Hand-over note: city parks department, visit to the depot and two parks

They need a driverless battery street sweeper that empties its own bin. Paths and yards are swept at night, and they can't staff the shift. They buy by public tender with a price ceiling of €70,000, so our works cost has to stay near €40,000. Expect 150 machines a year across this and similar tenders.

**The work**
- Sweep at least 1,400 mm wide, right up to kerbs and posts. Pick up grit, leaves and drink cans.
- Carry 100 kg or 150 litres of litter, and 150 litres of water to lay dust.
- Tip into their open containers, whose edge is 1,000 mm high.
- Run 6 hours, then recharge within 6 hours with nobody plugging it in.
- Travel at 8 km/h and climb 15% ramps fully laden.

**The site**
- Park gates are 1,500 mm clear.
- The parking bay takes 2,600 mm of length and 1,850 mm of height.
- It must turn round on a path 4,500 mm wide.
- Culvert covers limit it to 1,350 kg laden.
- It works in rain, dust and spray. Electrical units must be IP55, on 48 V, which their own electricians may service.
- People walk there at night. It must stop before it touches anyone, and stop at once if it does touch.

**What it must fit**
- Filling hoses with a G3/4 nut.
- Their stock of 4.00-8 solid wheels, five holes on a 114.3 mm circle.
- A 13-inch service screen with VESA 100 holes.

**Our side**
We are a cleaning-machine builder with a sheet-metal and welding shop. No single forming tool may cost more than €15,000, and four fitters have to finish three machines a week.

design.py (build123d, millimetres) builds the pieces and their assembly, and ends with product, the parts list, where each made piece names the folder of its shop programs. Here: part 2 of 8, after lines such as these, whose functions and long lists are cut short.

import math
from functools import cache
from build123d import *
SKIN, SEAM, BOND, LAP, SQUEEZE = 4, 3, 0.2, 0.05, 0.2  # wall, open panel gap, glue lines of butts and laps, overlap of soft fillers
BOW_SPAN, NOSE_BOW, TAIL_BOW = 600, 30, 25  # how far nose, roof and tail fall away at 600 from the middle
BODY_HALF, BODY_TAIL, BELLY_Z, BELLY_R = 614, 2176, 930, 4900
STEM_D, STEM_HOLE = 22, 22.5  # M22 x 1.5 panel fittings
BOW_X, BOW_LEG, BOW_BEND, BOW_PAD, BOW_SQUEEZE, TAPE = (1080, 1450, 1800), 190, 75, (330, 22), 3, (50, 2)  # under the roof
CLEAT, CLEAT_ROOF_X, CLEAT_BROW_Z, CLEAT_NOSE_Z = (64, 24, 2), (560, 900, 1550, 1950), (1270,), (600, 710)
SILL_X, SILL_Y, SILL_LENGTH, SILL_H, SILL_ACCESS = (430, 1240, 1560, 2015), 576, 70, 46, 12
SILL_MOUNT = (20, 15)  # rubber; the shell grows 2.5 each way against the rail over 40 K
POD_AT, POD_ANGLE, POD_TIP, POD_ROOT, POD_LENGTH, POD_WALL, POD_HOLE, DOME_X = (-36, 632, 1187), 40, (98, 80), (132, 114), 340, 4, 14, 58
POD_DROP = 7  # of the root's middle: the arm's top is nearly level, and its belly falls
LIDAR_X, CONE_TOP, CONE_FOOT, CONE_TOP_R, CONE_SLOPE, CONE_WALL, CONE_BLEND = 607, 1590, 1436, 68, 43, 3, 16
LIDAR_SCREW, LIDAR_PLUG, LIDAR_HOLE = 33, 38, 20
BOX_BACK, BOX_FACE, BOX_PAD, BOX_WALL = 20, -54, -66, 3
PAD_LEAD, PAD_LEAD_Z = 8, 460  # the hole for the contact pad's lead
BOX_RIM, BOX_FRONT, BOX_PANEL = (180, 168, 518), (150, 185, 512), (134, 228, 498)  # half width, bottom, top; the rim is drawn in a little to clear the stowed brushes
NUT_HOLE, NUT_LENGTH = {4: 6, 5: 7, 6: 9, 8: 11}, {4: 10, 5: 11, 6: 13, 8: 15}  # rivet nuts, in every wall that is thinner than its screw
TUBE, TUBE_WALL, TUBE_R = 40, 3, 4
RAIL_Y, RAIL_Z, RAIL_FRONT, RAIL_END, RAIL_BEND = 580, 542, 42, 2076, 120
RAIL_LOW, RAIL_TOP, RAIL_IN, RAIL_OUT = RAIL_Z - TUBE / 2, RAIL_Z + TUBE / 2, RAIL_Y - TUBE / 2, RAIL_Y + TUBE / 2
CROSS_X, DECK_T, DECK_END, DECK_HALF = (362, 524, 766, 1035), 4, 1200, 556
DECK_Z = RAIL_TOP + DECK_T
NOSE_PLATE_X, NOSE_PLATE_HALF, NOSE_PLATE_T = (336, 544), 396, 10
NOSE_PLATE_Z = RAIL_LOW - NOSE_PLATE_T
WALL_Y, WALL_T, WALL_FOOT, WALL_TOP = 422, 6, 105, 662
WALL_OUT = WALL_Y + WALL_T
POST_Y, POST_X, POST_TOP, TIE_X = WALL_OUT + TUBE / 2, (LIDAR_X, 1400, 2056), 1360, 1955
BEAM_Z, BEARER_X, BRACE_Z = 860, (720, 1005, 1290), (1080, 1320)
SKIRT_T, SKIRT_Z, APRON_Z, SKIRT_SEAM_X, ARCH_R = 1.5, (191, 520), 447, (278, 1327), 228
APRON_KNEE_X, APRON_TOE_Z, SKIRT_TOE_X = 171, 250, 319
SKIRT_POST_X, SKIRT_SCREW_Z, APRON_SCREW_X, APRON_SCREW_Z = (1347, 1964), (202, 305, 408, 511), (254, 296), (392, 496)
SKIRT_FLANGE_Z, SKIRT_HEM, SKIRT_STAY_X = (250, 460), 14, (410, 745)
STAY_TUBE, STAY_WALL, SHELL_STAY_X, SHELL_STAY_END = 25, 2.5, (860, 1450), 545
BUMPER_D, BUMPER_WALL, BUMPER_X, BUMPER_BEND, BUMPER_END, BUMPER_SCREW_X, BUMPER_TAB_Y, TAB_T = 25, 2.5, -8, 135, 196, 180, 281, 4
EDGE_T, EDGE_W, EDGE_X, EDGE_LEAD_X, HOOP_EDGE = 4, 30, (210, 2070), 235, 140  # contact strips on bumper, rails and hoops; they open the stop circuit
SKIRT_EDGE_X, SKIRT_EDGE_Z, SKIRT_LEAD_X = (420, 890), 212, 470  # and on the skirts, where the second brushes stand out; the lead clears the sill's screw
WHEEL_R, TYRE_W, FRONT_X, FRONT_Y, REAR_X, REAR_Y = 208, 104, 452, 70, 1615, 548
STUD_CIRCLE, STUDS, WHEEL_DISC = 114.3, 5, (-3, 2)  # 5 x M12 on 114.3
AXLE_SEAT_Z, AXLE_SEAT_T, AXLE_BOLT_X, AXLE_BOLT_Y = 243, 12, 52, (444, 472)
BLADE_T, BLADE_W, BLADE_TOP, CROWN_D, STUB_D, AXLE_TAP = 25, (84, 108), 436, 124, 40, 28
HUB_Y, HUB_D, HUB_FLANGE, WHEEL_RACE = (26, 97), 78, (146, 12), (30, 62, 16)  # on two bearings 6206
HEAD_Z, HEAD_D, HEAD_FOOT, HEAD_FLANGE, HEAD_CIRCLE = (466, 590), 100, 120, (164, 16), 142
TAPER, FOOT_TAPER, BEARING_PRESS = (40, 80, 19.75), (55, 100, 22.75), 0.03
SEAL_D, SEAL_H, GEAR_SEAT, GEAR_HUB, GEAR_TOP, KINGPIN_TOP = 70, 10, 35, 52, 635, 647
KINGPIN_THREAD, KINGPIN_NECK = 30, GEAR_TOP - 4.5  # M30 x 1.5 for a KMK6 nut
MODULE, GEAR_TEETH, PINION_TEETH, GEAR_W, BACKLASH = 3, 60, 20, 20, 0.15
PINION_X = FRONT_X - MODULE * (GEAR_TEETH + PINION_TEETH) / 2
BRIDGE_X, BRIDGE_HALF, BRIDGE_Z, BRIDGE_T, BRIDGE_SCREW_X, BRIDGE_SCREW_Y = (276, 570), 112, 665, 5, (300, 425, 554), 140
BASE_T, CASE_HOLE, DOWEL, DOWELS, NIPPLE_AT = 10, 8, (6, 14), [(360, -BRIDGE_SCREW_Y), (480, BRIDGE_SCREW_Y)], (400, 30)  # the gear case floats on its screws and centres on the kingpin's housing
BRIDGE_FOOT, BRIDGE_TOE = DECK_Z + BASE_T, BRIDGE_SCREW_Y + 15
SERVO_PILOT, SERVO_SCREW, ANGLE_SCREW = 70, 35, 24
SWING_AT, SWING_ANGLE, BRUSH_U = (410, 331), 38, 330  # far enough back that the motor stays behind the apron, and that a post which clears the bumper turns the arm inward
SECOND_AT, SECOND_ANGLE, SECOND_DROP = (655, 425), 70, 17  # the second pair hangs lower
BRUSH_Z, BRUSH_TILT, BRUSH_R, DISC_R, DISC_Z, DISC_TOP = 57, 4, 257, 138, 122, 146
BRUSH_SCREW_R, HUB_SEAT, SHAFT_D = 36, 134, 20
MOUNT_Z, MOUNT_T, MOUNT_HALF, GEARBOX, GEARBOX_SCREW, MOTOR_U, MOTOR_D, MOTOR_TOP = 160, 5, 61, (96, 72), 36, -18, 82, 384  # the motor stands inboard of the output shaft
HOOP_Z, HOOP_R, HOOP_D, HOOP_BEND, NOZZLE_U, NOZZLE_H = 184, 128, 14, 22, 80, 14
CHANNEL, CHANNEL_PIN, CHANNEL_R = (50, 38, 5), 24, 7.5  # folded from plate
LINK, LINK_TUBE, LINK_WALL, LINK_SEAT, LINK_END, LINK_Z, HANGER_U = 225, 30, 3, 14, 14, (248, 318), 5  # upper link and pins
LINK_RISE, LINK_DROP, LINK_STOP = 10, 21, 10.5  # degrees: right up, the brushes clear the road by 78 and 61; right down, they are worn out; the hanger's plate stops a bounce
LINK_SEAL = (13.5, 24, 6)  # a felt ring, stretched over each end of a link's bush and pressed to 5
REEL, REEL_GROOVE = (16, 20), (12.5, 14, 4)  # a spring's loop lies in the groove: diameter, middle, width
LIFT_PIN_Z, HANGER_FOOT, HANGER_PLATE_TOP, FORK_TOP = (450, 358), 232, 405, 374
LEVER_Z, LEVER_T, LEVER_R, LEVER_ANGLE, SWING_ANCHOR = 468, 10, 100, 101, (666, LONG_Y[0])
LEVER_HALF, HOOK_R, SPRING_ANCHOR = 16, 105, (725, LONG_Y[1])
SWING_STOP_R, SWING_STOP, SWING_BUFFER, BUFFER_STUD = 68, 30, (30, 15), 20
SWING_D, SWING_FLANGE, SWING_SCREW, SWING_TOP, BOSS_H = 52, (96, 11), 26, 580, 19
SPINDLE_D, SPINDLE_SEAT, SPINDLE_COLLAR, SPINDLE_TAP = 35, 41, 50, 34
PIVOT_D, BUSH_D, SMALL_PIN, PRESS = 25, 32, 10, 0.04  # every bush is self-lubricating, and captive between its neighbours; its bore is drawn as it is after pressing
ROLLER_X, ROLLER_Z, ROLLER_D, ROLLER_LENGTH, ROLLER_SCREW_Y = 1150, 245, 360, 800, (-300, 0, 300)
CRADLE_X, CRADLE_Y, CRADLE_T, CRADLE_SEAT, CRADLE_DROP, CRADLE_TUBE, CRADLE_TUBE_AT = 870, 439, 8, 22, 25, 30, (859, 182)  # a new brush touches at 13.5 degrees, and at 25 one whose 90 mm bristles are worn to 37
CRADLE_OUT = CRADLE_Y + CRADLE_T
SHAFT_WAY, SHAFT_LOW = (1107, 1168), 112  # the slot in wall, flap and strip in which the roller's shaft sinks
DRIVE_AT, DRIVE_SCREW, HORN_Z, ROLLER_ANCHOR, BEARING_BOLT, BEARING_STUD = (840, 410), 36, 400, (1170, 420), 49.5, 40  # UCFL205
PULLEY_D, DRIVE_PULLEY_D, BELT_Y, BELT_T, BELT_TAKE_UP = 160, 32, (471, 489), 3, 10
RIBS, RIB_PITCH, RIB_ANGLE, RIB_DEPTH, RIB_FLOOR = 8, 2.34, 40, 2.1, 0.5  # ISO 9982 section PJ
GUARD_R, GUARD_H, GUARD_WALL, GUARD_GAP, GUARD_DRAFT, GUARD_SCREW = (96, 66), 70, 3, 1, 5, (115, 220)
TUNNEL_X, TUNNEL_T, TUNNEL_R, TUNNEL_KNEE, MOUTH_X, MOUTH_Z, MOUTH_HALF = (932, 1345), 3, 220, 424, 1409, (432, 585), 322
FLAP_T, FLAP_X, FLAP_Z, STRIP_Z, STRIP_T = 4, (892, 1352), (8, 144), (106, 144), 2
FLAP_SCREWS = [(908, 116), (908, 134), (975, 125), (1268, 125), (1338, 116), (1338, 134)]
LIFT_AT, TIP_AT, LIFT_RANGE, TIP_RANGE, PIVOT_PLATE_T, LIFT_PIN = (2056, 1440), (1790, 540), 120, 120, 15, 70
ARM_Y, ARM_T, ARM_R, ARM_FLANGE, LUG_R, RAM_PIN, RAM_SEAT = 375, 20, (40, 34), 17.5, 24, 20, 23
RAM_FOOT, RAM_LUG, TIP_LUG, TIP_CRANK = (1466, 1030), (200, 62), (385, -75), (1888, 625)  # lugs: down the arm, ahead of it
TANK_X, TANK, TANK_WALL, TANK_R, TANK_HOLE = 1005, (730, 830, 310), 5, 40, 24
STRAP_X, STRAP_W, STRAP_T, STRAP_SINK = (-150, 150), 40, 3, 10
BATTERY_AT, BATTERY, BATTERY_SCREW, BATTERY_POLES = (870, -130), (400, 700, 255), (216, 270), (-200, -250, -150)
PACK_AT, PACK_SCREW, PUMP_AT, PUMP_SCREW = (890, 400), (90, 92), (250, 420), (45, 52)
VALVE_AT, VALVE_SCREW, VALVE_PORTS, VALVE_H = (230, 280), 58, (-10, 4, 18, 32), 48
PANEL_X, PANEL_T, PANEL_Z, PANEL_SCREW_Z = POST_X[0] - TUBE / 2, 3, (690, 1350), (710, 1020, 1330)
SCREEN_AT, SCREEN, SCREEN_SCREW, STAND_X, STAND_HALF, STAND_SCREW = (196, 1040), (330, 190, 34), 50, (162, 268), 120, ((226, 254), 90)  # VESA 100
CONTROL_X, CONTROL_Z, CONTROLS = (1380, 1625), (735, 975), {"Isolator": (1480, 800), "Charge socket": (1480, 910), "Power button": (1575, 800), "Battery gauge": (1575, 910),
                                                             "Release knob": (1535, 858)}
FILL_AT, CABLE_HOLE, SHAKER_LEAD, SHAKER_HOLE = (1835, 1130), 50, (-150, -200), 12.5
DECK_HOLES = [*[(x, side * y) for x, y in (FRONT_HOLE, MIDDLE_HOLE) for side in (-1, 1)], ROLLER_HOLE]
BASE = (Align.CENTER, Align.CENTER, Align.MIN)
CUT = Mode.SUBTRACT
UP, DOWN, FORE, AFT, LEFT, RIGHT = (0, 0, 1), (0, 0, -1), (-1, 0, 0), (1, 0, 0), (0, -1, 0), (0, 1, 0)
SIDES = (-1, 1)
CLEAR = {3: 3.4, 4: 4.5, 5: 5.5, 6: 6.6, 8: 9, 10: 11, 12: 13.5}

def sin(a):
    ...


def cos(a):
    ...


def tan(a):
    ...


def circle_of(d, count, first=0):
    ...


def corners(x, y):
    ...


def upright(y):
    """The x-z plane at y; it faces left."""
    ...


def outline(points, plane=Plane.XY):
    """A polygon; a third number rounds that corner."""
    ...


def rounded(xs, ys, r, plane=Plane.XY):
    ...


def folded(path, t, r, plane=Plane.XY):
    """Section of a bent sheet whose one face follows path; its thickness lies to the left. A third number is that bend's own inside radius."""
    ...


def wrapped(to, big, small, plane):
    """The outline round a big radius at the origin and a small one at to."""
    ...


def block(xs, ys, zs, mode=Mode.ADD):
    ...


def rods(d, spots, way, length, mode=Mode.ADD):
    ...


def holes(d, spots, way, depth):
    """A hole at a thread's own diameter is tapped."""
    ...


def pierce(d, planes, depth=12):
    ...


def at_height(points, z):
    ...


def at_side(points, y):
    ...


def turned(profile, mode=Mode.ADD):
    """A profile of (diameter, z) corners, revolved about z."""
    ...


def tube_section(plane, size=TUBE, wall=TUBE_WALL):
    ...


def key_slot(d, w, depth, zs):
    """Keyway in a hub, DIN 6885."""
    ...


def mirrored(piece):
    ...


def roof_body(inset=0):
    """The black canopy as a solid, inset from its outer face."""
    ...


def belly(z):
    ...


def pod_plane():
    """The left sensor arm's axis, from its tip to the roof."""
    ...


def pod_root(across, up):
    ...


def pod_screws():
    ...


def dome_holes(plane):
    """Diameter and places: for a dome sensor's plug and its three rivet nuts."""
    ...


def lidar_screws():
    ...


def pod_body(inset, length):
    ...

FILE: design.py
def dome_plane():
    """Under the sensor arm's tip, in the arm's own frame."""
    slope = ((POD_ROOT[1] - POD_TIP[1]) / 2 + POD_DROP) / POD_LENGTH
    return Plane((DOME_X, 0, -POD_TIP[1] / 2 - slope * DOME_X), x_dir=RIGHT, z_dir=(-slope, 0, -1))


def pod_holes():
    """Diameter and places, in the arm's own frame: for the dome sensor and, its cable and three rivet nuts."""
    own = lambda planes: [Plane(pod_plane().location.inverse() * plane.location * Rot(X=180)) for plane in planes]
    return [*dome_holes(dome_plane()), (POD_HOLE, own([pod_root(0, 0)])), (NUT_HOLE[5], own(pod_screws()))]


def pod_seat(outset=0):
    """The roof, in the left sensor arm's own frame."""
    return roof_body(-outset).moved(Pos(X=-BOND / 2) * pod_plane().location.inverse())


@cache
def make_left_sensor_arm():
    with BuildPart() as room:
        add(pod_body(POD_WALL, POD_LENGTH))
        add(pod_seat(POD_WALL), mode=CUT)
    with BuildPart() as arm:
        add(pod_body(0, POD_LENGTH))
        add([pod_seat(), room.part], mode=CUT)
        for d, planes in pod_holes():
            pierce(d, planes, POD_WALL + 3)
    return arm.part


def make_right_sensor_arm():
    return mirrored(make_left_sensor_arm())


def box_level(x, size, grow, r):
    return rounded((-size[0] - grow, size[0] + grow), (size[1] - grow, size[2] + grow), r, Plane.YZ.offset(x))


@cache
def box_body(inset=0):
    """The charging receiver's cover, a drafted box."""
    past = 10
    back = [rim + (rim - front) * past / (BOX_BACK - BOX_FACE) for rim, front in zip(BOX_RIM, BOX_FRONT)]
    front = [f + (rim - f) * inset / (BOX_BACK - BOX_FACE) for rim, f in zip(BOX_RIM, BOX_FRONT)]
    with BuildPart() as cover:
        loft([box_level(BOX_BACK + past, back, -inset, 14 - inset), box_level(BOX_FACE + inset, front, -inset, 14 - inset)])
        fillet(cover.faces().sort_by(Axis.X)[0].edges(), 7 - inset)
    return cover.part


def make_receiver_cover():
    with BuildPart() as cover:
        add(box_body())
        add(box_body(BOX_WALL), mode=CUT)
        split(bisect_by=Plane.YZ.offset(BOX_BACK), keep=Keep.BOTTOM)
        holes(PAD_LEAD, [(BOX_FACE, 0, PAD_LEAD_Z)], AFT, BOX_WALL)
    return cover.part


def make_cleat():
    with BuildPart() as cleat:  # bonded behind a panel joint
        extrude(rounded((-CLEAT[0] / 2, CLEAT[0] / 2), (-CLEAT[1] / 2, CLEAT[1] / 2), 3), CLEAT[2], dir=DOWN)
    return cleat.part


def make_sill_bracket():
    with BuildPart() as bracket:  # bonded to a side panel; it stands on a rubber mount
        foot, top = RAIL_TOP + SILL_MOUNT[1], RAIL_TOP + SILL_MOUNT[1] + SILL_H
        path = [(DECK_HALF + 2 - SILL_Y, foot), *[(BODY_HALF - SKIN - BOND / 2 - belly(z) - SILL_Y, z) for z in (foot, top)]]
        extrude(folded(path, WALL_T, WALL_T, Plane.YZ), SILL_LENGTH / 2, both=True)
        holes(6, [(0, 0, foot)], UP, WALL_T)
    return bracket.part


# ---------------------------------------------------------------- Chassis and upper frame, welded

def rail_path(plane, x, y, r, end):
    """A U round the nose, from the left end to the right."""
    with BuildLine(plane) as path:
        FilletPolyline((end, -y), (x, -y), (x, y), (end, y), radius=r)
    return path.wire()


def sill_screws():
    return [(x, side * SILL_Y) for side in SIDES for x in SILL_X]


def make_perimeter_rail():
    with BuildPart() as rail:
        sweep(tube_section(Plane((RAIL_END, -RAIL_Y, 0), x_dir=RIGHT, z_dir=FORE)), rail_path(Plane.XY, RAIL_FRONT, RAIL_Y, RAIL_BEND, RAIL_END))
        holes(CLEAR[6], at_height(sill_screws(), TUBE / 2), DOWN, TUBE_WALL)
        holes(SILL_ACCESS, at_height(sill_screws(), -TUBE / 2), UP, TUBE_WALL)  # the screws' heads pass through
        holes(NUT_HOLE[6], [(RAIL_FRONT, side * BUMPER_TAB_Y, -TUBE / 2) for side in SIDES], UP, TUBE_WALL)
        for side in SIDES:
            holes(NUT_HOLE[6], [(BUMPER_SCREW_X, side * RAIL_OUT, 0)], (0, -side, 0), TUBE_WALL)
        holes(CLEAR[6], [(x, -RAIL_OUT, 0) for x in (EDGE_LEAD_X, SKIRT_LEAD_X)], RIGHT, 2 * RAIL_OUT)  # for the contact strips' leads
        holes(CLEAR[6], [(RAIL_FRONT - TUBE / 2, 0, 0)], AFT, TUBE)
    return rail.part


def make_cross_member():
    with BuildPart() as member:
        extrude(tube_section(Plane.XZ), RAIL_IN, both=True)
    return member.part


def long_member(bay):
    """Fits between two cross members, from the one of this number rearward."""
    with BuildPart() as member:
        extrude(tube_section(Plane.YZ.offset(CROSS_X[bay] + TUBE / 2)), CROSS_X[bay + 1] - CROSS_X[bay] - TUBE)
    return member.part


def make_front_long_member():
    return long_member(1)


def make_rear_long_member():
    return long_member(2)


def make_outrigger():
    with BuildPart() as member:
        extrude(tube_section(Plane.XZ), (RAIL_IN - WALL_OUT) / 2, both=True)
    return member.part


def make_cross_bar():
    with BuildPart() as member:
        extrude(tube_section(Plane.XZ), WALL_OUT, both=True)
    return member.part


def make_front_post():
    with BuildPart() as post:
        extrude(tube_section(Plane.XY.offset(DECK_Z)), POST_TOP - DECK_Z)
        holes(NUT_HOLE[6], [(-TUBE / 2, 0, z) for z in PANEL_SCREW_Z], AFT, TUBE_WALL)
    return post.part


def make_rear_post():
    with BuildPart() as post:
        extrude(tube_section(Plane.XY), POST_TOP - RAIL_TOP)
    return post.part


def make_top_rail():
    with BuildPart() as rail:
        extrude(tube_section(Plane.YZ), POST_X[2] - POST_X[0] + TUBE)
    return rail.part


def make_tank_beam():
    with BuildPart() as beam:
        extrude(tube_section(Plane.YZ.offset(POST_X[0] + TUBE / 2)), POST_X[1] - POST_X[0] - TUBE)
        holes(NUT_HOLE[6], [(TANK_X + x, 0, TUBE / 2) for x in STRAP_X], DOWN, TUBE_WALL)
    return beam.part


BRACE_RUN = POST_X[2] - POST_X[1] - TUBE
BRACE_ANGLE = math.degrees(math.atan2(BRACE_Z[1] - BRACE_Z[0], BRACE_RUN))


def make_brace():
    """Carries the lift cylinders' thrust back to the arms' pivot."""
    reach = BRACE_RUN / cos(BRACE_ANGLE) / 2
    with BuildPart() as brace:
        extrude(tube_section(Plane.YZ), reach + TUBE, both=True)
        for end in SIDES:
            split(bisect_by=Plane((end * reach, 0, 0), z_dir=(-end * cos(BRACE_ANGLE), 0, end * sin(BRACE_ANGLE))))
    return brace.part


def make_mast():
    with BuildPart() as mast:
        extrude(tube_section(Plane.XY), CONE_TOP - CONE_WALL - WALL_T - POST_TOP - TUBE)
    return mast.part


def make_lidar_plate():
    with BuildPart() as plate:
        Cylinder(CONE_TOP_R - 9, WALL_T, align=BASE)
        holes(CLEAR[5], at_height(lidar_screws(), 0), UP, WALL_T)
        holes(LIDAR_HOLE, [(-LIDAR_PLUG, 0, 0)], UP, WALL_T)
    return plate.part


def around(centre, points):
    return [(centre[0] + x, centre[1] + y) for x, y in points]


def bridge_screws():
    return [(x, side * BRIDGE_SCREW_Y) for x in BRIDGE_SCREW_X for side in SIDES]


def battery_screws():
    return [(i * BATTERY_SCREW[0], j * BATTERY_SCREW[1]) for i in SIDES for j in (-1, 0, 1)]


def valve_screws():
    return [(side * VALVE_SCREW, 0) for side in SIDES]


def stand_screws():
    return [(x, side * STAND_SCREW[1]) for x in STAND_SCREW[0] for side in SIDES]


def swing_axes():
    return [(SWING_AT[0], side * SWING_AT[1]) for side in SIDES]


def make_deck():
    front, corner = RAIL_FRONT - 10, 125
    with BuildPart() as deck:
        extrude(rounded((front, DECK_END + 200), (-DECK_HALF, DECK_HALF), corner), DECK_T)
        split(bisect_by=Plane.YZ.offset(DECK_END), keep=Keep.BOTTOM)
        holes(HEAD_D + 6, [(FRONT_X, 0, 0)], UP, DECK_T)
        holes(SWING_D + 6, at_height(swing_axes(), 0), UP, DECK_T)
        holes(CABLE_HOLE, at_height(DECK_HOLES, 0), UP, DECK_T)
        holes(NUT_HOLE[6], at_height(bridge_screws() + stand_screws() + around(PACK_AT, corners(*PACK_SCREW)) + around(PUMP_AT, corners(*PUMP_SCREW)) + around(VALVE_AT, valve_screws()), 0), UP, DECK_T)
        holes(NUT_HOLE[8], at_height(around(BATTERY_AT, battery_screws()), 0), UP, DECK_T)
    return deck.part


def head_screws():
    return circle_of(HEAD_CIRCLE, 6, 30)


def make_nose_plate():
    with BuildPart() as plate:  # carries the kingpin and both swing axes
        extrude(rounded(NOSE_PLATE_X, (-NOSE_PLATE_HALF, NOSE_PLATE_HALF), 12), NOSE_PLATE_T)
        holes(HEAD_D + 0.6, [(FRONT_X, 0, 0)], UP, NOSE_PLATE_T)
        holes(8, at_height(around((FRONT_X, 0), head_screws()), 0), UP, NOSE_PLATE_T)
        holes(SWING_D + 0.6, at_height(swing_axes(), 0), UP, NOSE_PLATE_T)
        for axis in swing_axes():
            holes(8, at_height(around(axis, corners(SWING_SCREW, SWING_SCREW)), 0), UP, NOSE_PLATE_T)
    return plate.part


def make_side_wall():
    """The frame's flank: tunnel wall in front, axle carrier behind."""
    seat, tongue, slot = AXLE_SEAT_Z + AXLE_SEAT_T, 24, SHAFT_WAY
    member_back = CROSS_X[3] + TUBE / 2 + 1
    with BuildPart() as wall:
        extrude(outline([(FLAP_X[0], WALL_FOOT), (slot[0], WALL_FOOT), (slot[0], FLAP_Z[1]), (ROLLER_X - 22, ROLLER_Z + 22, 16), (slot[1], ROLLER_Z + 22, 18), (slot[1], WALL_FOOT), (FLAP_X[1] + 6, WALL_FOOT), (1470, seat, 40),
                         (1740, seat, 40), (RAIL_END, 470), (RAIL_END, RAIL_TOP), (1760, RAIL_TOP, 30), (1700, WALL_TOP), (MOUTH_X - 12, WALL_TOP), (DECK_END + 4, RAIL_TOP + 8), (DECK_END + 4, RAIL_TOP),
                         (member_back, RAIL_TOP), (member_back, RAIL_LOW), (1008, RAIL_LOW), (990, 440, 100), (933, 320, 100), (915, ROLLER_Z + tongue, 15), (CRADLE_X - tongue, ROLLER_Z + tongue, tongue - 1),
                         (CRADLE_X - tongue, ROLLER_Z - tongue, tongue - 1), (915, ROLLER_Z - tongue, 12), (915, 160, 12), (FLAP_X[0], 148)], Plane.XZ), WALL_T, dir=RIGHT)
        holes(12.3, [(CRADLE_X, 0, ROLLER_Z)], RIGHT, WALL_T)
        holes(6, at_side(FLAP_SCREWS, 0), RIGHT, WALL_T)
    return wall.part


def axle_bolts():
    return [(side * AXLE_BOLT_X, y) for side in SIDES for y in AXLE_BOLT_Y]


def make_axle_seat():
    with BuildPart() as seat:
        extrude(rounded((-90, 90), (WALL_Y - 10, AXLE_BOLT_Y[1] + 17), 5), AXLE_SEAT_T)
        holes(10, at_height(axle_bolts(), 0), UP, AXLE_SEAT_T)
    return seat.part


def make_gusset():
    with BuildPart() as gusset:
        extrude(outline([(8, 0), (56, 0), (56, 12), (12, 130), (0, 130), (0, 8)], Plane.YZ), WALL_T / 2, both=True)
    return gusset.part


def make_anchor_boss():
    with BuildPart() as boss:  # an actuator's fixed pivot
        turned([(0, 0), (28, 0), (28, BOSS_H - 1), (26, BOSS_H), (0, BOSS_H)])
        holes(8, [(0, 0, 0)], UP, BOSS_H)
    return boss.part


def make_swing_stop():
    """Carries the rubber buffer against which a spring holds a front arm out; the buffer's axis is the x axis."""
    half = SWING_STOP / 2
    with BuildPart() as stop:
        block((-SWING_STOP, 0), (-half, half), (-half, NOSE_PLATE_Z - LEVER_Z - LEVER_T / 2))
        holes(8, [(0, 0, 0)], FORE, SWING_STOP)
    return stop.part


def make_pivot_plate():
    front, low = TIE_X + TUBE / 2 - LIFT_AT[0], POST_TOP - LIFT_AT[1]
    with BuildPart() as plate:  # one on each side of a lift arm, so that its pin is in double shear
        extrude(outline([(front, low), (20, low), (34, -30, 30), (34, 34, 33), (-34, 34, 33), (front, low + TUBE)], Plane.XZ), PIVOT_PLATE_T, dir=RIGHT)
        holes(PIVOT_D, [(0, 0, 0)], RIGHT, PIVOT_PLATE_T)
    return plate.part


BOW_Y = WALL_OUT - STAY_TUBE / 2


def make_roof_bow():
    with BuildPart() as bow:  # carries the roof; its top is z = 0
        with BuildLine(Plane.YZ) as path:
            FilletPolyline((-BOW_Y, -BOW_LEG), (-BOW_Y, -STAY_TUBE / 2), (BOW_Y, -STAY_TUBE / 2), (BOW_Y, -BOW_LEG), radius=BOW_BEND)
        sweep(tube_section(Plane((0, -BOW_Y, -BOW_LEG)), STAY_TUBE, STAY_WALL), path.wire())
    return bow.part


def make_bow_pad():
    half, crown = BOW_PAD
    end = crown - NOSE_BOW * (half / BOW_SPAN) ** 2
    with BuildPart() as pad:  # cut to the roof's camber
        with BuildSketch(Plane.YZ):
            with BuildLine():
                ThreePointArc((-half, end), (0, crown), (half, end))
                Polyline((half, end), (half, 0), (-half, 0), (-half, end))
            make_face()
        extrude(amount=SEAL_T / 2, both=True)
    return pad.part


def make_ram_lug():
    back = POST_X[1] + TUBE / 2 - RAM_FOOT[0]
    with BuildPart() as lug:
        extrude(outline([(back, -TUBE / 2 + 2), (0, -LUG_R + 2, 30), (LUG_R, -LUG_R + 2, 21), (LUG_R, LUG_R - 2, 21), (0, LUG_R - 2, 30), (back, TUBE / 2 - 2)], Plane.XZ), ARM_T / 2, both=True)
        holes(RAM_SEAT, [(0, -ARM_T / 2, 0)], RIGHT, ARM_T)
    return lug.part


def make_skirt_post():
    with BuildPart() as post:
        extrude(tube_section(Plane.XY.offset(SKIRT_Z[0])), RAIL_LOW - SKIRT_Z[0])
        for side in SIDES:
            holes(NUT_HOLE[5], [(0, side * TUBE / 2, z) for z in SKIRT_SCREW_Z], (0, -side, 0), TUBE_WALL)
        holes(NUT_HOLE[5], [(-TUBE / 2, 0, z) for z in SKIRT_FLANGE_Z], AFT, TUBE_WALL)
    return post.part


def make_skirt_stay():
    with BuildPart() as stay:  # backs the long skirt
        extrude(tube_section(Plane.XY.offset(SKIRT_Z[0] + 6), STAY_TUBE, STAY_WALL), RAIL_LOW - SKIRT_Z[0] - 6)
    return stay.part


def make_shell_stay():
    with BuildPart() as stay:  # steadies the roof from the top rail
        extrude(tube_section(Plane.XY, STAY_TUBE, STAY_WALL), SHELL_STAY_END - POST_Y - TUBE / 2)
    return stay.part


def apron_screws():
    return [(x, z) for x in APRON_SCREW_X for z in APRON_SCREW_Z]


def make_skirt_tab():
    with BuildPart() as tab:
        extrude(outline([(APRON_SCREW_X[0] - 14, APRON_SCREW_Z[0] - 14, 6), (APRON_SCREW_X[1] + 14, APRON_SCREW_Z[0] - 14, 6), (APRON_SCREW_X[1] + 14, RAIL_LOW), (APRON_SCREW_X[0] - 14, RAIL_LOW)], Plane.XZ), WALL_T, dir=RIGHT)
        holes(5, at_side(apron_screws(), 0), RIGHT, WALL_T)
    return tab.part


RECEIVER_Z, RECEIVER_SCREW, RECEIVER_BACK = 325, 90, RAIL_FRONT - TUBE / 2 + TUBE_R


def make_receiver_plate():
    with BuildPart() as plate:
        extrude(outline([(-140, BOX_FRONT[1], 15), (140, BOX_FRONT[1], 15), (140, RAIL_LOW), (-140, RAIL_LOW)], Plane.YZ), WALL_T)
        holes(CLEAR[6], [(0, y, RECEIVER_Z + z) for y, z in corners(RECEIVER_SCREW, RECEIVER_SCREW)], AFT, WALL_T)
        holes(36, [(0, 0, RECEIVER_Z + 60)], AFT, WALL_T)
    return plate.part


def make_control_panel():
    with BuildPart() as panel:  # behind the middle hatch
        extrude(rounded(CONTROL_X, CONTROL_Z, 8, Plane.XZ), PANEL_T)
        holes(STEM_HOLE, at_side(CONTROLS.values(), 0), LEFT, PANEL_T)
    return panel.part


def make_fill_bracket():
    with BuildPart() as bracket:  # behind the small hatch
        extrude(rounded((-40, 40), (-35, 130), 8, Plane.XZ), PANEL_T)
        holes(27, [(0, 0, 0)], LEFT, PANEL_T)  # G3/4
    return bracket.part


# ---------------------------------------------------------------- Skirts and bumper

SKIRT_POST_Y = RAIL_OUT - SKIRT_T - TUBE / 2


def make_apron():
    front, r = RAIL_FRONT - TUBE / 2, RAIL_BEND + TUBE / 2 - SKIRT_T
    end = SKIRT_SEAM_X[0] - 1
    knee, toe = Vector(APRON_KNEE_X + 3, 0, APRON_Z), Vector(end, 0, APRON_TOE_Z + 6)
    slant = (toe - knee).normalized()
    with BuildPart() as apron:
        extrude(folded([(end, RAIL_OUT), (front, RAIL_OUT), (front, -RAIL_OUT), (end, -RAIL_OUT)], SKIRT_T, r, Plane.XY.offset(SKIRT_Z[0])), SKIRT_Z[1] - SKIRT_Z[0], dir=UP)
        extrude(outline([(0, APRON_Z), (knee.X, knee.Z), (toe.X, toe.Z), (end + 5, toe.Z), (end + 5, 0), (0, 0)], Plane.XZ), 700, both=True, mode=CUT)
        for side in SIDES:
            block((0, 60), (side * BUMPER_TAB_Y - 18, side * BUMPER_TAB_Y + 18), (RAIL_LOW - 6, RAIL_TOP), CUT)
            edge = Plane(knee + slant * 8 + Vector(0, side * RAIL_OUT, 0), x_dir=(slant.Z, 0, -slant.X), z_dir=slant * -side)
            extrude(folded([(-2, 0), (2 * SKIRT_T, 0), (2 * SKIRT_T, 13)], SKIRT_T, SKIRT_T, edge), (toe - knee).length - 16, dir=slant)
            holes(CLEAR[5], at_side([(APRON_SCREW_X[0], z) for z in APRON_SCREW_Z], side * RAIL_OUT), (0, -side, 0), SKIRT_T)
    return apron.part


def make_left_skirt():
    front, back, (low, high) = SKIRT_SEAM_X[0] + 1, SKIRT_SEAM_X[1], SKIRT_Z
    with BuildPart() as skirt:
        extrude(folded([(front, 0), (back, 0), (back, 36)], SKIRT_T, SKIRT_T, Plane.XY.offset(low + 2 * SKIRT_T)), high - low - 2 * SKIRT_T, dir=UP)
        extrude(folded([(0, low + 5), (0, low), (SKIRT_HEM, low)], SKIRT_T, SKIRT_T, Plane.YZ.offset(SKIRT_TOE_X + 4)), back - SKIRT_TOE_X - 14, dir=AFT)  # stiffens the lower edge
        extrude(outline([(front, APRON_TOE_Z), (front, low), (SKIRT_TOE_X, low)], Plane.XZ), 5, both=True, mode=CUT)
        with BuildSketch(Plane.XZ):
            with Locations(*[(APRON_SCREW_X[1], z) for z in APRON_SCREW_Z]):
                SlotOverall(14, CLEAR[5])
        extrude(amount=5, both=True, mode=CUT)
        holes(CLEAR[5], [(back, RAIL_OUT - SKIRT_POST_Y, z) for z in SKIRT_FLANGE_Z], FORE, SKIRT_T)
        holes(PAD_LEAD, [(SKIRT_LEAD_X, 0, SKIRT_EDGE_Z)], RIGHT, SKIRT_T)  # for its contact strip's lead
    return skirt.part


def make_right_skirt():
    return mirrored(make_left_skirt())


def skirt_screws():
    return [(x, z) for x in SKIRT_POST_X for z in SKIRT_SCREW_Z]


def make_left_rear_skirt():
    with BuildPart() as skirt:
        extrude(folded([(SKIRT_SEAM_X[1] + 2, 0), (RAIL_END, 0), (RAIL_END, RAIL_OUT - WALL_OUT - 4)], SKIRT_T, SKIRT_T, Plane.XY.offset(SKIRT_Z[0])), SKIRT_Z[1] - SKIRT_Z[0], dir=UP)
        holes(2 * ARCH_R, [(REAR_X, 0, WHEEL_R - 3)], RIGHT, SKIRT_T)
        holes(CLEAR[5], at_side(skirt_screws(), 0), RIGHT, SKIRT_T)
    return skirt.part


def make_right_rear_skirt():
    return mirrored(make_left_rear_skirt())


BUMPER_Y = RAIL_OUT + BUMPER_D / 2


def make_bumper():
    with BuildPart() as bumper:
        with BuildSketch(Plane((BUMPER_END, -BUMPER_Y, 0), z_dir=FORE)):
            Circle(BUMPER_D / 2)
            Circle(BUMPER_D / 2 - BUMPER_WALL, mode=CUT)
        sweep(path=rail_path(Plane.XY, BUMPER_X, BUMPER_Y, BUMPER_BEND, BUMPER_END))
        holes(CLEAR[6], [(BUMPER_SCREW_X, -700, 0)], RIGHT, 1400)
        holes(CLEAR[6], [(BUMPER_X - BUMPER_D / 2, 0, 0)], AFT, BUMPER_D)  # for its contact strip's lead
    return bumper.part


def make_bumper_end():
    bore, screw = BUMPER_D - 2 * BUMPER_WALL - 0.3, BUMPER_SCREW_X - BUMPER_END
    with BuildPart() as plug:  # closes the tube, and takes the end screw's squeeze
        turned([(0, -28), (bore - 2, -28), (bore, -27), (bore, 0), (BUMPER_D - 1, 0), (BUMPER_D - 1, 2), (BUMPER_D - 3, 3), (0, 3)])
        holes(CLEAR[6], [(-BUMPER_D / 2, 0, screw)], AFT, BUMPER_D)
    return plug.part


def make_bumper_tab():
    face = BUMPER_X + BUMPER_D / 2 - RAIL_FRONT
    with BuildPart() as tab:
        extrude(folded([(face, TUBE / 2 + 8), (face, -TAB_T), (14, -TAB_T)], TAB_T, TAB_T, Plane.XZ), 15, both=True)
        holes(CLEAR[6], [(0, 0, 0)], DOWN, TAB_T)
    return tab.part


# ---------------------------------------------------------------- Steering and front wheels

LOW_BEARING_Z, TOP_BEARING_Z = HEAD_Z[0] + SEAL_H + 1, HEAD_Z[1] - TAPER[2]
GEAR_Z = GEAR_TOP - 2 - GEAR_W
KEY_Z, GEAR_KEY, PULLEY_KEY = HEAD_Z[1] + 2, 36, 22


def make_steering_housing():
    low, high = HEAD_Z
    seat, foot, flange = TAPER[1] - BEARING_PRESS, FOOT_TAPER[1] - BEARING_PRESS, NOSE_PLATE_Z - HEAD_FLANGE[1]
    shoulder, spigot = LOW_BEARING_Z + FOOT_TAPER[2], HEAD_D - 0.05
    with BuildPart() as housing:
        turned([(foot + 2, low), (HEAD_FOOT - 2, low), (HEAD_FOOT, low + 1), (HEAD_FOOT, flange), (HEAD_FLANGE[0], flange), (HEAD_FLANGE[0], NOSE_PLATE_Z), (spigot, NOSE_PLATE_Z), (spigot, high - 1), (HEAD_D - 2, high),
                (seat + 2, high), (seat, high - 1), (seat, TOP_BEARING_Z), (seat - 10, TOP_BEARING_Z), (seat - 10, NOSE_PLATE_Z), (foot - 12, shoulder), (foot, shoulder), (foot, low + 1)])
        holes(CLEAR[8], at_height(head_screws(), flange), UP, HEAD_FLANGE[1])
    return housing.part


def shaft_keyway(d, w, depth, z, length):
    """Keyway in a shaft that lies along z, open toward +x, DIN 6885 A."""
    with BuildSketch(Plane.YZ.offset(d / 2 - depth)) as slot:
        with Locations((0, z + length / 2)):
            SlotOverall(length, w, rotation=90)
    return slot.sketch


def make_kingpin():
    neck, thread, seat, foot = KINGPIN_NECK, KINGPIN_THREAD, TAPER[0] + BEARING_PRESS / 2, FOOT_TAPER[0] + BEARING_PRESS / 2
    crown, low = BLADE_TOP + 20, LOW_BEARING_Z
    with BuildPart() as pin:  # it tapers between its bearings as the moment falls
        turned([(0, BLADE_TOP), (CROWN_D, BLADE_TOP), (CROWN_D, crown), (SEAL_D + 10, crown), (SEAL_D, crown + 5), (SEAL_D, low - 1), (SEAL_D - 2, low), (foot + 3, low), (foot, low + 1.5), (foot, low + FOOT_TAPER[2]),
                (seat, TOP_BEARING_Z - 6), (seat, HEAD_Z[1] - 2), (seat - 2, HEAD_Z[1] - 1), (GEAR_SEAT - 0.06, HEAD_Z[1] - 1), (GEAR_SEAT - 0.06, neck), (thread - 2.4, neck), (thread - 2.4, neck + 4), (thread, neck + 4),
                (thread, KINGPIN_TOP - 1.2), (thread - 2.4, KINGPIN_TOP), (0, KINGPIN_TOP)])
        extrude(shaft_keyway(GEAR_SEAT, 10, 5, KEY_Z, GEAR_KEY), 10, dir=AFT, mode=CUT)
    return pin.part


def make_wheel_blade():
    (foot, head), top = (w / 2 for w in BLADE_W), BLADE_TOP - WHEEL_R
    with BuildPart() as blade:
        extrude(outline([(-head, top), (-foot, -foot, foot - 1), (foot, -foot, foot - 1), (head, top)], Plane.XZ), BLADE_T / 2, both=True)
        holes(STUB_D, [(0, -BLADE_T / 2, 0)], RIGHT, BLADE_T)
    return blade.part


def make_stub_axle():
    inner, end, journal = HUB_Y[0], HUB_Y[1] - 0.5, WHEEL_RACE[0]
    half = [(STUB_D - 0.05, inner - 1), (STUB_D - 2, inner), (journal + 1.6, inner), (journal, inner + 0.8), (journal, end - 1), (journal - 2, end), (0, end)]
    with BuildPart() as axle:  # welded into the blade all round, on both sides
        turned([(d, -z) for d, z in half[::-1]] + half)
        for side in SIDES:
            holes(12, [(0, 0, side * end)], (0, 0, -side), AXLE_TAP)
    return axle.part


def studs():
    return circle_of(STUD_CIRCLE, STUDS)

def make_wheel_hub():
    (inner, outer), (_, race, width) = HUB_Y, WHEEL_RACE
    face = FRONT_Y + WHEEL_DISC[0]
    back, seat = face - HUB_FLANGE[1], race - BEARING_PRESS / 2
    with BuildPart() as hub:
        turned([(race + 2, inner), (HUB_D - 2, inner), (HUB_D, inner + 1), (HUB_D, back), (HUB_FLANGE[0], back), (HUB_FLANGE[0], face), (HUB_D, face), (HUB_D, outer - 1), (HUB_D - 2, outer), (race + 2, outer),
                (seat, outer - 1), (seat, outer - width), (race - 7, outer - width), (race - 7, inner + width), (seat, inner + width), (seat, inner + 1)])
        holes(12, at_height(studs(), back), UP, HUB_FLANGE[1])
    return hub.part


def make_bearing_spacer():
    return plain_ring(WHEEL_RACE[0] + 0.5, WHEEL_RACE[0] + 8, HUB_Y[1] - HUB_Y[0] - 2 * WHEEL_RACE[2])


def gear_outline(teeth):
    """Involute spur teeth, 20 degrees, with a tooth on the x axis."""
    pitch = MODULE * teeth / 2
    base, root, tip = pitch * cos(20), pitch - 1.25 * MODULE, pitch + MODULE
    involute = lambda r: math.degrees(math.sqrt((r / base) ** 2 - 1) - math.acos(base / r))
    half = math.degrees((math.pi * MODULE / 2 - BACKLASH) / 2 / pitch) + involute(pitch)
    start = max(base, root)
    flank = [(r, half - involute(r)) for r in (start + (tip - start) * k / 4 for k in range(5))]
    spot = lambda r, a: Vector(r * cos(a), r * sin(a))
    edges = []
    for k in range(teeth):
        mid, step = 360 * k / teeth, 360 / teeth
        for side in SIDES:
            edges.append(Edge.make_spline([spot(r, mid + side * a) for r, a in flank]))
            if start > root:
                edges.append(Edge.make_line(spot(root, mid + side * flank[0][1]), spot(start, mid + side * flank[0][1])))
        edges.append(Edge.make_three_point_arc(*[spot(tip, mid + side * flank[-1][1]) for side in (-1, 0, 1)]))
        edges.append(Edge.make_three_point_arc(*[spot(root, mid + a) for a in (flank[0][1], step / 2, step - flank[0][1])]))
    return Face(Wire(edges))


def make_steering_gear():
    with BuildPart() as gear:
        extrude(gear_outline(GEAR_TEETH).moved(Pos(Z=GEAR_Z)), GEAR_W, dir=UP)
        rods(GEAR_HUB, [(0, 0, HEAD_Z[1])], UP, GEAR_TOP - HEAD_Z[1])
        holes(GEAR_SEAT, [(0, 0, HEAD_Z[1])], UP, GEAR_TOP - HEAD_Z[1])
        key_slot(GEAR_SEAT, 10, 3.3, (HEAD_Z[1], GEAR_TOP))
    return gear.part


def make_steering_pinion():
    with BuildPart() as pinion:
        extrude(gear_outline(PINION_TEETH), GEAR_W + 4, dir=UP)
        holes(SHAFT_D, [(0, 0, 0)], UP, GEAR_W + 4)
        key_slot(SHAFT_D, 6, 2.8, (0, GEAR_W + 4))
    return pinion.part


def make_gear_base():
    """Floor of the steering's gear case; its bore and two dowels set the gears' centre distance."""
    with BuildPart() as base:
        extrude(rounded(BRIDGE_X, (-BRIDGE_TOE, BRIDGE_TOE), 4), BASE_T, dir=UP)
        holes(HEAD_D, [(FRONT_X, 0, 0)], UP, BASE_T)
        holes(CASE_HOLE, at_height(bridge_screws(), 0), UP, BASE_T)
        holes(DOWEL[0], at_height(DOWELS, 0), UP, BASE_T)
    return base.part


def make_steering_bridge():
    """With its two ends and the base it shuts in the gears and the upper bearing, which run in grease."""
    inner, toe, foot, under = BRIDGE_HALF, BRIDGE_TOE, BRIDGE_FOOT, BRIDGE_Z - BRIDGE_T
    with BuildPart() as bridge:
        extrude(folded([(-toe, foot), (-inner, foot), (-inner, under), (inner, under), (inner, foot), (toe, foot)], BRIDGE_T, BRIDGE_T, Plane.YZ.offset(BRIDGE_X[0])), BRIDGE_X[1] - BRIDGE_X[0], dir=AFT)
        holes(CASE_HOLE, at_height(bridge_screws(), foot), UP, BRIDGE_T)
        holes(DOWEL[0], at_height(DOWELS, foot), UP, BRIDGE_T)
        holes(SERVO_PILOT, [(PINION_X, 0, under)], UP, BRIDGE_T)
        holes(CLEAR[8], at_height(around((PINION_X, 0), corners(SERVO_SCREW, SERVO_SCREW)), under), UP, BRIDGE_T)
        holes(24.5, [(FRONT_X, 0, under)], UP, BRIDGE_T)
        holes(4, [(FRONT_X, side * ANGLE_SCREW, under) for side in SIDES], UP, BRIDGE_T)
        holes(6, [(*NIPPLE_AT, under)], UP, BRIDGE_T)
    return bridge.part


def make_bridge_end():
    half, under = BRIDGE_HALF, BRIDGE_Z - BRIDGE_T
    with BuildPart() as end:
        extrude(outline([(-half, BRIDGE_FOOT), (half, BRIDGE_FOOT), (half, under, BRIDGE_T + 0.5), (-half, under, BRIDGE_T + 0.5)], Plane.YZ), PANEL_T / 2, both=True)
    return end.part


# ---------------------------------------------------------------- Side brush units

HEAD_U = HANGER_U + LINK
HEAD = Pos(BRUSH_U, 0, BRUSH_Z) * Rot(Y=BRUSH_TILT)  # the brush, tilted so that its outer edge sweeps


def channel_section(plane):
    """Its web lies behind the pins, toward -x."""
    w, h, t = CHANNEL
    back, lip = -CHANNEL_PIN, h - CHANNEL_PIN
    return folded([(lip, w / 2), (back, w / 2), (back, -w / 2), (lip, -w / 2)], t, CHANNEL_R, plane)


def channel_pins(heights):
    """Reamed in line for a 10 mm shoulder screw."""
    holes(SMALL_PIN, [(0, -CHANNEL[0] / 2, z) for z in heights], RIGHT, CHANNEL[0])


def hanger(top):
    with BuildPart() as post:
        extrude(channel_section(Plane.XY.offset(HANGER_FOOT)), top - HANGER_FOOT, dir=UP)
        channel_pins((*LINK_Z, LIFT_PIN_Z[0]))
    return post.part


def make_swing_hanger():
    return hanger(LEVER_Z)


def make_fixed_hanger():
    return hanger(RAIL_LOW + SECOND_DROP)


def make_hanger_plate():
    """Closes the channel against twisting; the upper link meets its lower edge at the top of the lift."""
    lip = CHANNEL[1] - CHANNEL_PIN
    foot = LINK_Z[1] + LINK_TUBE / 2 / cos(LINK_STOP) + (lip + CHANNEL[2]) * tan(LINK_STOP)
    with BuildPart() as plate:
        extrude(rounded((-CHANNEL[0] / 2 + 2, CHANNEL[0] / 2 - 2), (foot, HANGER_PLATE_TOP), 2, Plane.YZ.offset(lip)), CHANNEL[2], dir=AFT)
    return plate.part


FORK_FOOT = BRUSH_Z + MOUNT_Z / cos(BRUSH_TILT) + (BRUSH_U - HEAD_U) * tan(BRUSH_TILT)


def make_brush_fork():
    heel = CHANNEL[2] + CHANNEL_R - CHANNEL_PIN + 1  # its cheeks are cut to the brush's tilt from here on
    foot = FORK_FOOT + heel * tan(BRUSH_TILT)
    with BuildPart() as fork:
        extrude(channel_section(Plane.XY.offset(foot)), FORK_TOP - foot, dir=UP)
        split(bisect_by=Plane((0, 0, FORK_FOOT), z_dir=(-sin(BRUSH_TILT), 0, cos(BRUSH_TILT))))
        channel_pins((*LINK_Z, LIFT_PIN_Z[1]))
    return fork.part


def make_brush_link():
    with BuildPart() as link:
        extrude(tube_section(Plane.YZ.offset(-LINK_END), LINK_TUBE, LINK_WALL), LINK + 2 * LINK_END)
        holes(LINK_SEAT, [(x, -LINK_TUBE / 2, 0) for x in (0, LINK)], RIGHT, LINK_TUBE)
    return link.part


EYE_W = CHANNEL[0] - 2 * CHANNEL[2] - 1


def make_link_bush():
    half = EYE_W / 2
    with BuildPart() as bush:
        turned([(SMALL_PIN, -half), (LINK_SEAT - 1, -half), (LINK_SEAT + PRESS, 0.9 - half), (LINK_SEAT + PRESS, half - 0.9), (LINK_SEAT - 1, half), (SMALL_PIN, half)])
    return bush.part


def make_link_seal():
    return plain_ring(*LINK_SEAL)


def make_spring_reel():
    (d, length), (neck, middle, width) = REEL, REEL_GROOVE
    near, far = middle - width / 2, middle + width / 2
    with BuildPart() as reel:
        turned([(SMALL_PIN, 0), (d, 0), (d, near), (neck, near), (neck, far), (d, far), (d, length), (SMALL_PIN, length)])
    return reel.part


def motor_screws():
    return around((MOTOR_U, 0), corners(GEARBOX_SCREW, GEARBOX_SCREW))


def make_brush_mount():
    under, back, front, tail = MOUNT_Z - MOUNT_T, MOTOR_U - GEARBOX[0] / 2, MOTOR_U + GEARBOX[0] / 2, HEAD_U - BRUSH_U - 37
    with BuildPart() as mount:
        extrude(folded([(-MOUNT_HALF, HOOP_Z + 18), (-MOUNT_HALF, under), (MOUNT_HALF, under), (MOUNT_HALF, HOOP_Z + 18)], MOUNT_T, MOUNT_T, Plane.YZ.offset(back)), GEARBOX[0], dir=AFT)
        extrude(outline([(tail, -33, 5), (back, -33), (front, -14), (NOZZLE_U + 14, -14, 13), (NOZZLE_U + 14, 14, 13), (front, 14), (back, 33), (tail, 33, 5)], Plane.XY.offset(under)), MOUNT_T, dir=UP)
        holes(40.5, [(0, 0, under)], UP, MOUNT_T)
        holes(CLEAR[6], at_height(motor_screws(), under), UP, MOUNT_T)
        holes(5, [(NOZZLE_U, 0, under)], UP, MOUNT_T)
    return mount.part


HOOP_KNEE = math.sqrt((HOOP_R - HOOP_BEND) ** 2 - HOOP_BEND ** 2)
HOOP_ANGLE = math.degrees(math.atan2(HOOP_KNEE, HOOP_BEND))


def make_guard_hoop():
    with BuildPart() as hoop:
        with BuildLine() as path:
            leg = Line((0, MOUNT_HALF), (0, HOOP_KNEE))
            knee = JernArc(leg @ 1, leg % 1, HOOP_BEND, HOOP_ANGLE - 180)
            bow = JernArc(knee @ 1, knee % 1, HOOP_R, -2 * HOOP_ANGLE)
            knee = JernArc(bow @ 1, bow % 1, HOOP_BEND, HOOP_ANGLE - 180)
            Line(knee @ 1, (0, -MOUNT_HALF))
        with BuildSketch(Plane((0, MOUNT_HALF, 0), z_dir=RIGHT)):
            Circle(HOOP_D / 2)
        sweep(path=path.wire())
    return hoop.part


BRUSH_HUB_Z = (112, 148)


def brush_screws():
    return circle_of(2 * BRUSH_SCREW_R, 3, 60)


def make_brush_hub():
    low, high = BRUSH_HUB_Z
    with BuildPart() as hub:
        turned([(SHAFT_D, low), (34, low), (36, low + 1), (36, HUB_SEAT), (94, HUB_SEAT), (94, HUB_SEAT + 8), (36, HUB_SEAT + 8), (36, high), (SHAFT_D + 1, high), (SHAFT_D, high - 0.5)])
        key_slot(SHAFT_D, 6, 2.8, BRUSH_HUB_Z)
        holes(8, at_height(brush_screws(), HUB_SEAT), UP, 8)
    return hub.part


LEVER_PIN = (LEVER_R * cos(LEVER_ANGLE), LEVER_R * sin(LEVER_ANGLE))


def make_swing_lever():
    """Its inner arm takes the actuator; its outer arm takes the spring and lies on the buffer. The left one lies upside down."""
    nose, half, back, w = HANGER_U + CHANNEL[1] - CHANNEL_PIN + 3, CHANNEL[0] / 2 + 7, HANGER_U - CHANNEL_PIN - 9, LEVER_HALF
    x, y = LEVER_PIN
    with BuildPart() as lever:
        extrude(outline([(nose, -half, 6), (nose, half, 6), (x + w - 3, y + w, w - 5), (x - w, y + w, w - 5), (back, half, 20), (back, -half, 6), (-w, -half - 12, 6), (-w, -HOOK_R - w, w - 2), (w, -HOOK_R - w, w - 2)]), LEVER_T, dir=UP)
        holes(8, [(x, y, 0), (0, -HOOK_R, 0)], UP, LEVER_T)
    return lever.part


SWING_FOOT, BUSH_FLANGE = NOSE_PLATE_Z - SWING_FLANGE[1], 3


def make_swing_spindle():
    foot, collar, top = LEVER_Z + LEVER_T, SWING_FOOT - BUSH_FLANGE - 0.1, SWING_TOP + BUSH_FLANGE + 0.1
    with BuildPart() as spindle:
        turned([(0, foot), (SPINDLE_COLLAR, foot), (SPINDLE_COLLAR, collar), (SPINDLE_D - 0.08, collar), (SPINDLE_D - 0.08, top - 1), (SPINDLE_D - 2.08, top), (0, top)])
        holes(16, [(0, 0, top)], DOWN, SPINDLE_TAP)
    return spindle.part


def make_swing_housing():
    with BuildPart() as housing:
        turned([(SPINDLE_SEAT + 1, SWING_FOOT), (SWING_FLANGE[0], SWING_FOOT), (SWING_FLANGE[0], NOSE_PLATE_Z), (SWING_D, NOSE_PLATE_Z), (SWING_D, SWING_TOP - 1), (SWING_D - 2, SWING_TOP),
                (SPINDLE_SEAT + 1, SWING_TOP), (SPINDLE_SEAT, SWING_TOP - 0.5), (SPINDLE_SEAT, SWING_FOOT + 0.5)])
        holes(CLEAR[8], at_height(corners(SWING_SCREW, SWING_SCREW), SWING_FOOT), UP, SWING_FLANGE[1])
    return housing.part


def flanged_bush(bore, d, length, flange_d, flange):
    """Its flange stands on z = 0; the body is pressed into its seat."""
    with BuildPart() as bush:
        turned([(bore, -length), (d - 1, -length), (d + PRESS, 0.9 - length), (d + PRESS, 0), (flange_d, 0), (flange_d, flange), (bore + 1, flange), (bore, flange - 0.5)])
    return bush.part


def make_swing_bush():
    return flanged_bush(SPINDLE_D, SPINDLE_SEAT, 22, SPINDLE_COLLAR, BUSH_FLANGE)


def make_swing_buffer():
    d, height = SWING_BUFFER
    with BuildPart() as buffer:
        turned([(0, -BUFFER_STUD), (8, -BUFFER_STUD), (8, 0), (d, 0), (d, height, 2), (0, height)])
    return buffer.part


def plain_bush(bore, d, length):
    with BuildPart() as bush:
        turned([(bore, 0), (d - 0.6, 0), (d + PRESS, 0.6), (d + PRESS, length - 0.6), (d - 0.6, length), (bore, length)])
    return bush.part


# ---------------------------------------------------------------- Roller, its cradle and its tunnel

TO_MOTOR = Vector(DRIVE_AT[0] - ROLLER_X, DRIVE_AT[1] - ROLLER_Z)


def guard_screws():
    return [tuple(TO_MOTOR.normalized() * along)[:2] for along in GUARD_SCREW]


@cache
def guard_body(inset=0):
    """The cradle arm's face is y = 0."""
    top = GUARD_H + GUARD_WALL - inset
    with BuildPart() as guard:
        loft([wrapped(TO_MOTOR, *[r - inset - y * tan(GUARD_DRAFT) for r in GUARD_R], upright(y)) for y in (-10, top)])
        fillet(guard.faces().sort_by(Axis.Y)[-1].edges(), 10 - inset)
    return guard.part


def make_belt_guard():
    with BuildPart() as guard:
        add(guard_body())
        add(guard_body(GUARD_WALL), mode=CUT)
        split(bisect_by=upright(GUARD_GAP), keep=Keep.BOTTOM)
        holes(CLEAR[6], at_side(guard_screws(), GUARD_H), RIGHT, GUARD_WALL)
    return guard.part


def cradle_arm(horn):
    """Drawn about the cradle's pivot."""
    reach, front, low = ROLLER_X - CRADLE_X, CRADLE_TUBE_AT[0] - CRADLE_X - 22, CRADLE_TUBE_AT[1] - ROLLER_Z - 21
    return outline([(front, low, 6), (24, low, 6), (70, -32, 40), (reach + 68, -36, 20), (reach + 68, 36, 20), *horn], Plane.XZ)


def cradle_holes():
    reach = ROLLER_X - CRADLE_X
    holes(CRADLE_SEAT, [(0, 0, 0)], RIGHT, CRADLE_T)
    holes(30, [(reach, 0, 0)], RIGHT, CRADLE_T)
    holes(12.2, [(reach + side * BEARING_BOLT, 0, 0) for side in SIDES], RIGHT, CRADLE_T)


def make_left_cradle_arm():
    top = HORN_Z - ROLLER_Z
    with BuildPart() as arm:
        extrude(cradle_arm([(40, 36, 30), (14, top + 14, 12), (-14, top + 14, 12), (-26, 0, 60)]), CRADLE_T, dir=RIGHT)
        cradle_holes()
        holes(8, [(0, 0, top)], RIGHT, CRADLE_T)
    return arm.part


def make_right_cradle_arm():
    x, z = DRIVE_AT[0] - CRADLE_X, DRIVE_AT[1] - ROLLER_Z
    with BuildPart() as arm:
        extrude(cradle_arm([(x + 40, z), (x - 40, z), (-26, 30, 40)]), CRADLE_T, dir=RIGHT)
        extrude(wrapped(TO_MOTOR, *[r + 3 for r in GUARD_R], Plane.XZ).moved(Pos(X=ROLLER_X - CRADLE_X)), CRADLE_T, dir=RIGHT)  # the belt guard's back
        cradle_holes()
        holes(6, at_side(around((ROLLER_X - CRADLE_X, 0), guard_screws()), 0), RIGHT, CRADLE_T)
        with BuildSketch(Plane.XZ):  # slots, to tension the belt
            with Locations((x, z)):
                SlotOverall(16 + 2 * BELT_TAKE_UP, 16)
                with Locations(*corners(DRIVE_SCREW, DRIVE_SCREW)):
                    SlotOverall(CLEAR[8] + 2 * BELT_TAKE_UP, CLEAR[8])
        extrude(amount=-CRADLE_T, mode=CUT)
    return arm.part


def make_cradle_tube():
    with BuildPart() as tube:
        extrude(tube_section(Plane.XZ, CRADLE_TUBE), CRADLE_Y, both=True)
    return tube.part


def make_cradle_bush():
    return flanged_bush(16, CRADLE_SEAT, CRADLE_T, 30, CRADLE_Y - WALL_OUT - 0.5)


SHAFT_Y = (-CRADLE_OUT - 40, CRADLE_OUT + 66)
PULLEY_Y = (CRADLE_OUT + 38, SHAFT_Y[1])


def make_roller_shaft():
    with BuildPart() as shaft:  # along z
        rods(PIVOT_D, [(0, 0, SHAFT_Y[0])], UP, SHAFT_Y[1] - SHAFT_Y[0])
        extrude(shaft_keyway(PIVOT_D, 8, 4, PULLEY_Y[0] + 3, PULLEY_KEY), 10, dir=AFT, mode=CUT)
        holes(6, [(PIVOT_D / 2, 0, y) for y in ROLLER_SCREW_Y], FORE, PIVOT_D)
    return shaft.part


RIB_Y = [sum(BELT_Y) / 2 + (k - (RIBS - 1) / 2) * RIB_PITCH for k in range(RIBS)]


def belt_grooves(d):
    """Their corners, in a rim of this diameter."""
    floor, mouth = RIB_FLOOR / 2, RIB_FLOOR / 2 + RIB_DEPTH * tan(RIB_ANGLE / 2)
    return [corner for y in RIB_Y for corner in ((d, y - mouth), (d - 2 * RIB_DEPTH, y - floor), (d - 2 * RIB_DEPTH, y + floor), (d, y + mouth))]


def make_roller_pulley():
    (near, far), (hub, end), d = BELT_Y, PULLEY_Y, PULLEY_D
    with BuildPart() as pulley:  # dished over the bearing
        turned([(PIVOT_D, hub), (d - 14, hub), (d - 14, near - 3), (d, near - 3), *belt_grooves(d), (d, far + 3), (52, far + 3), (52, end - 1), (50, end), (PIVOT_D + 1, end), (PIVOT_D, end - 0.5)])
        key_slot(PIVOT_D, 8, 3.3, PULLEY_Y)
        holes(8, [(-26, 0, end - 10)], AFT, 15)
    return pulley.part


def make_drive_pulley():
    (near, far), d = BELT_Y, DRIVE_PULLEY_D
    with BuildPart() as pulley:
        turned([(14, near - 5), (d, near - 5), *belt_grooves(d), (d, far + 15), (14, far + 15)])
        holes(6, [(d / 2, 0, far + 8)], FORE, 12)
    return pulley.part


HOOD_KNEE, HOOD_LIP = (TUNNEL_X[0] + TUNNEL_T, TUNNEL_KNEE), (MOUTH_X, MOUTH_Z[1] - 1)
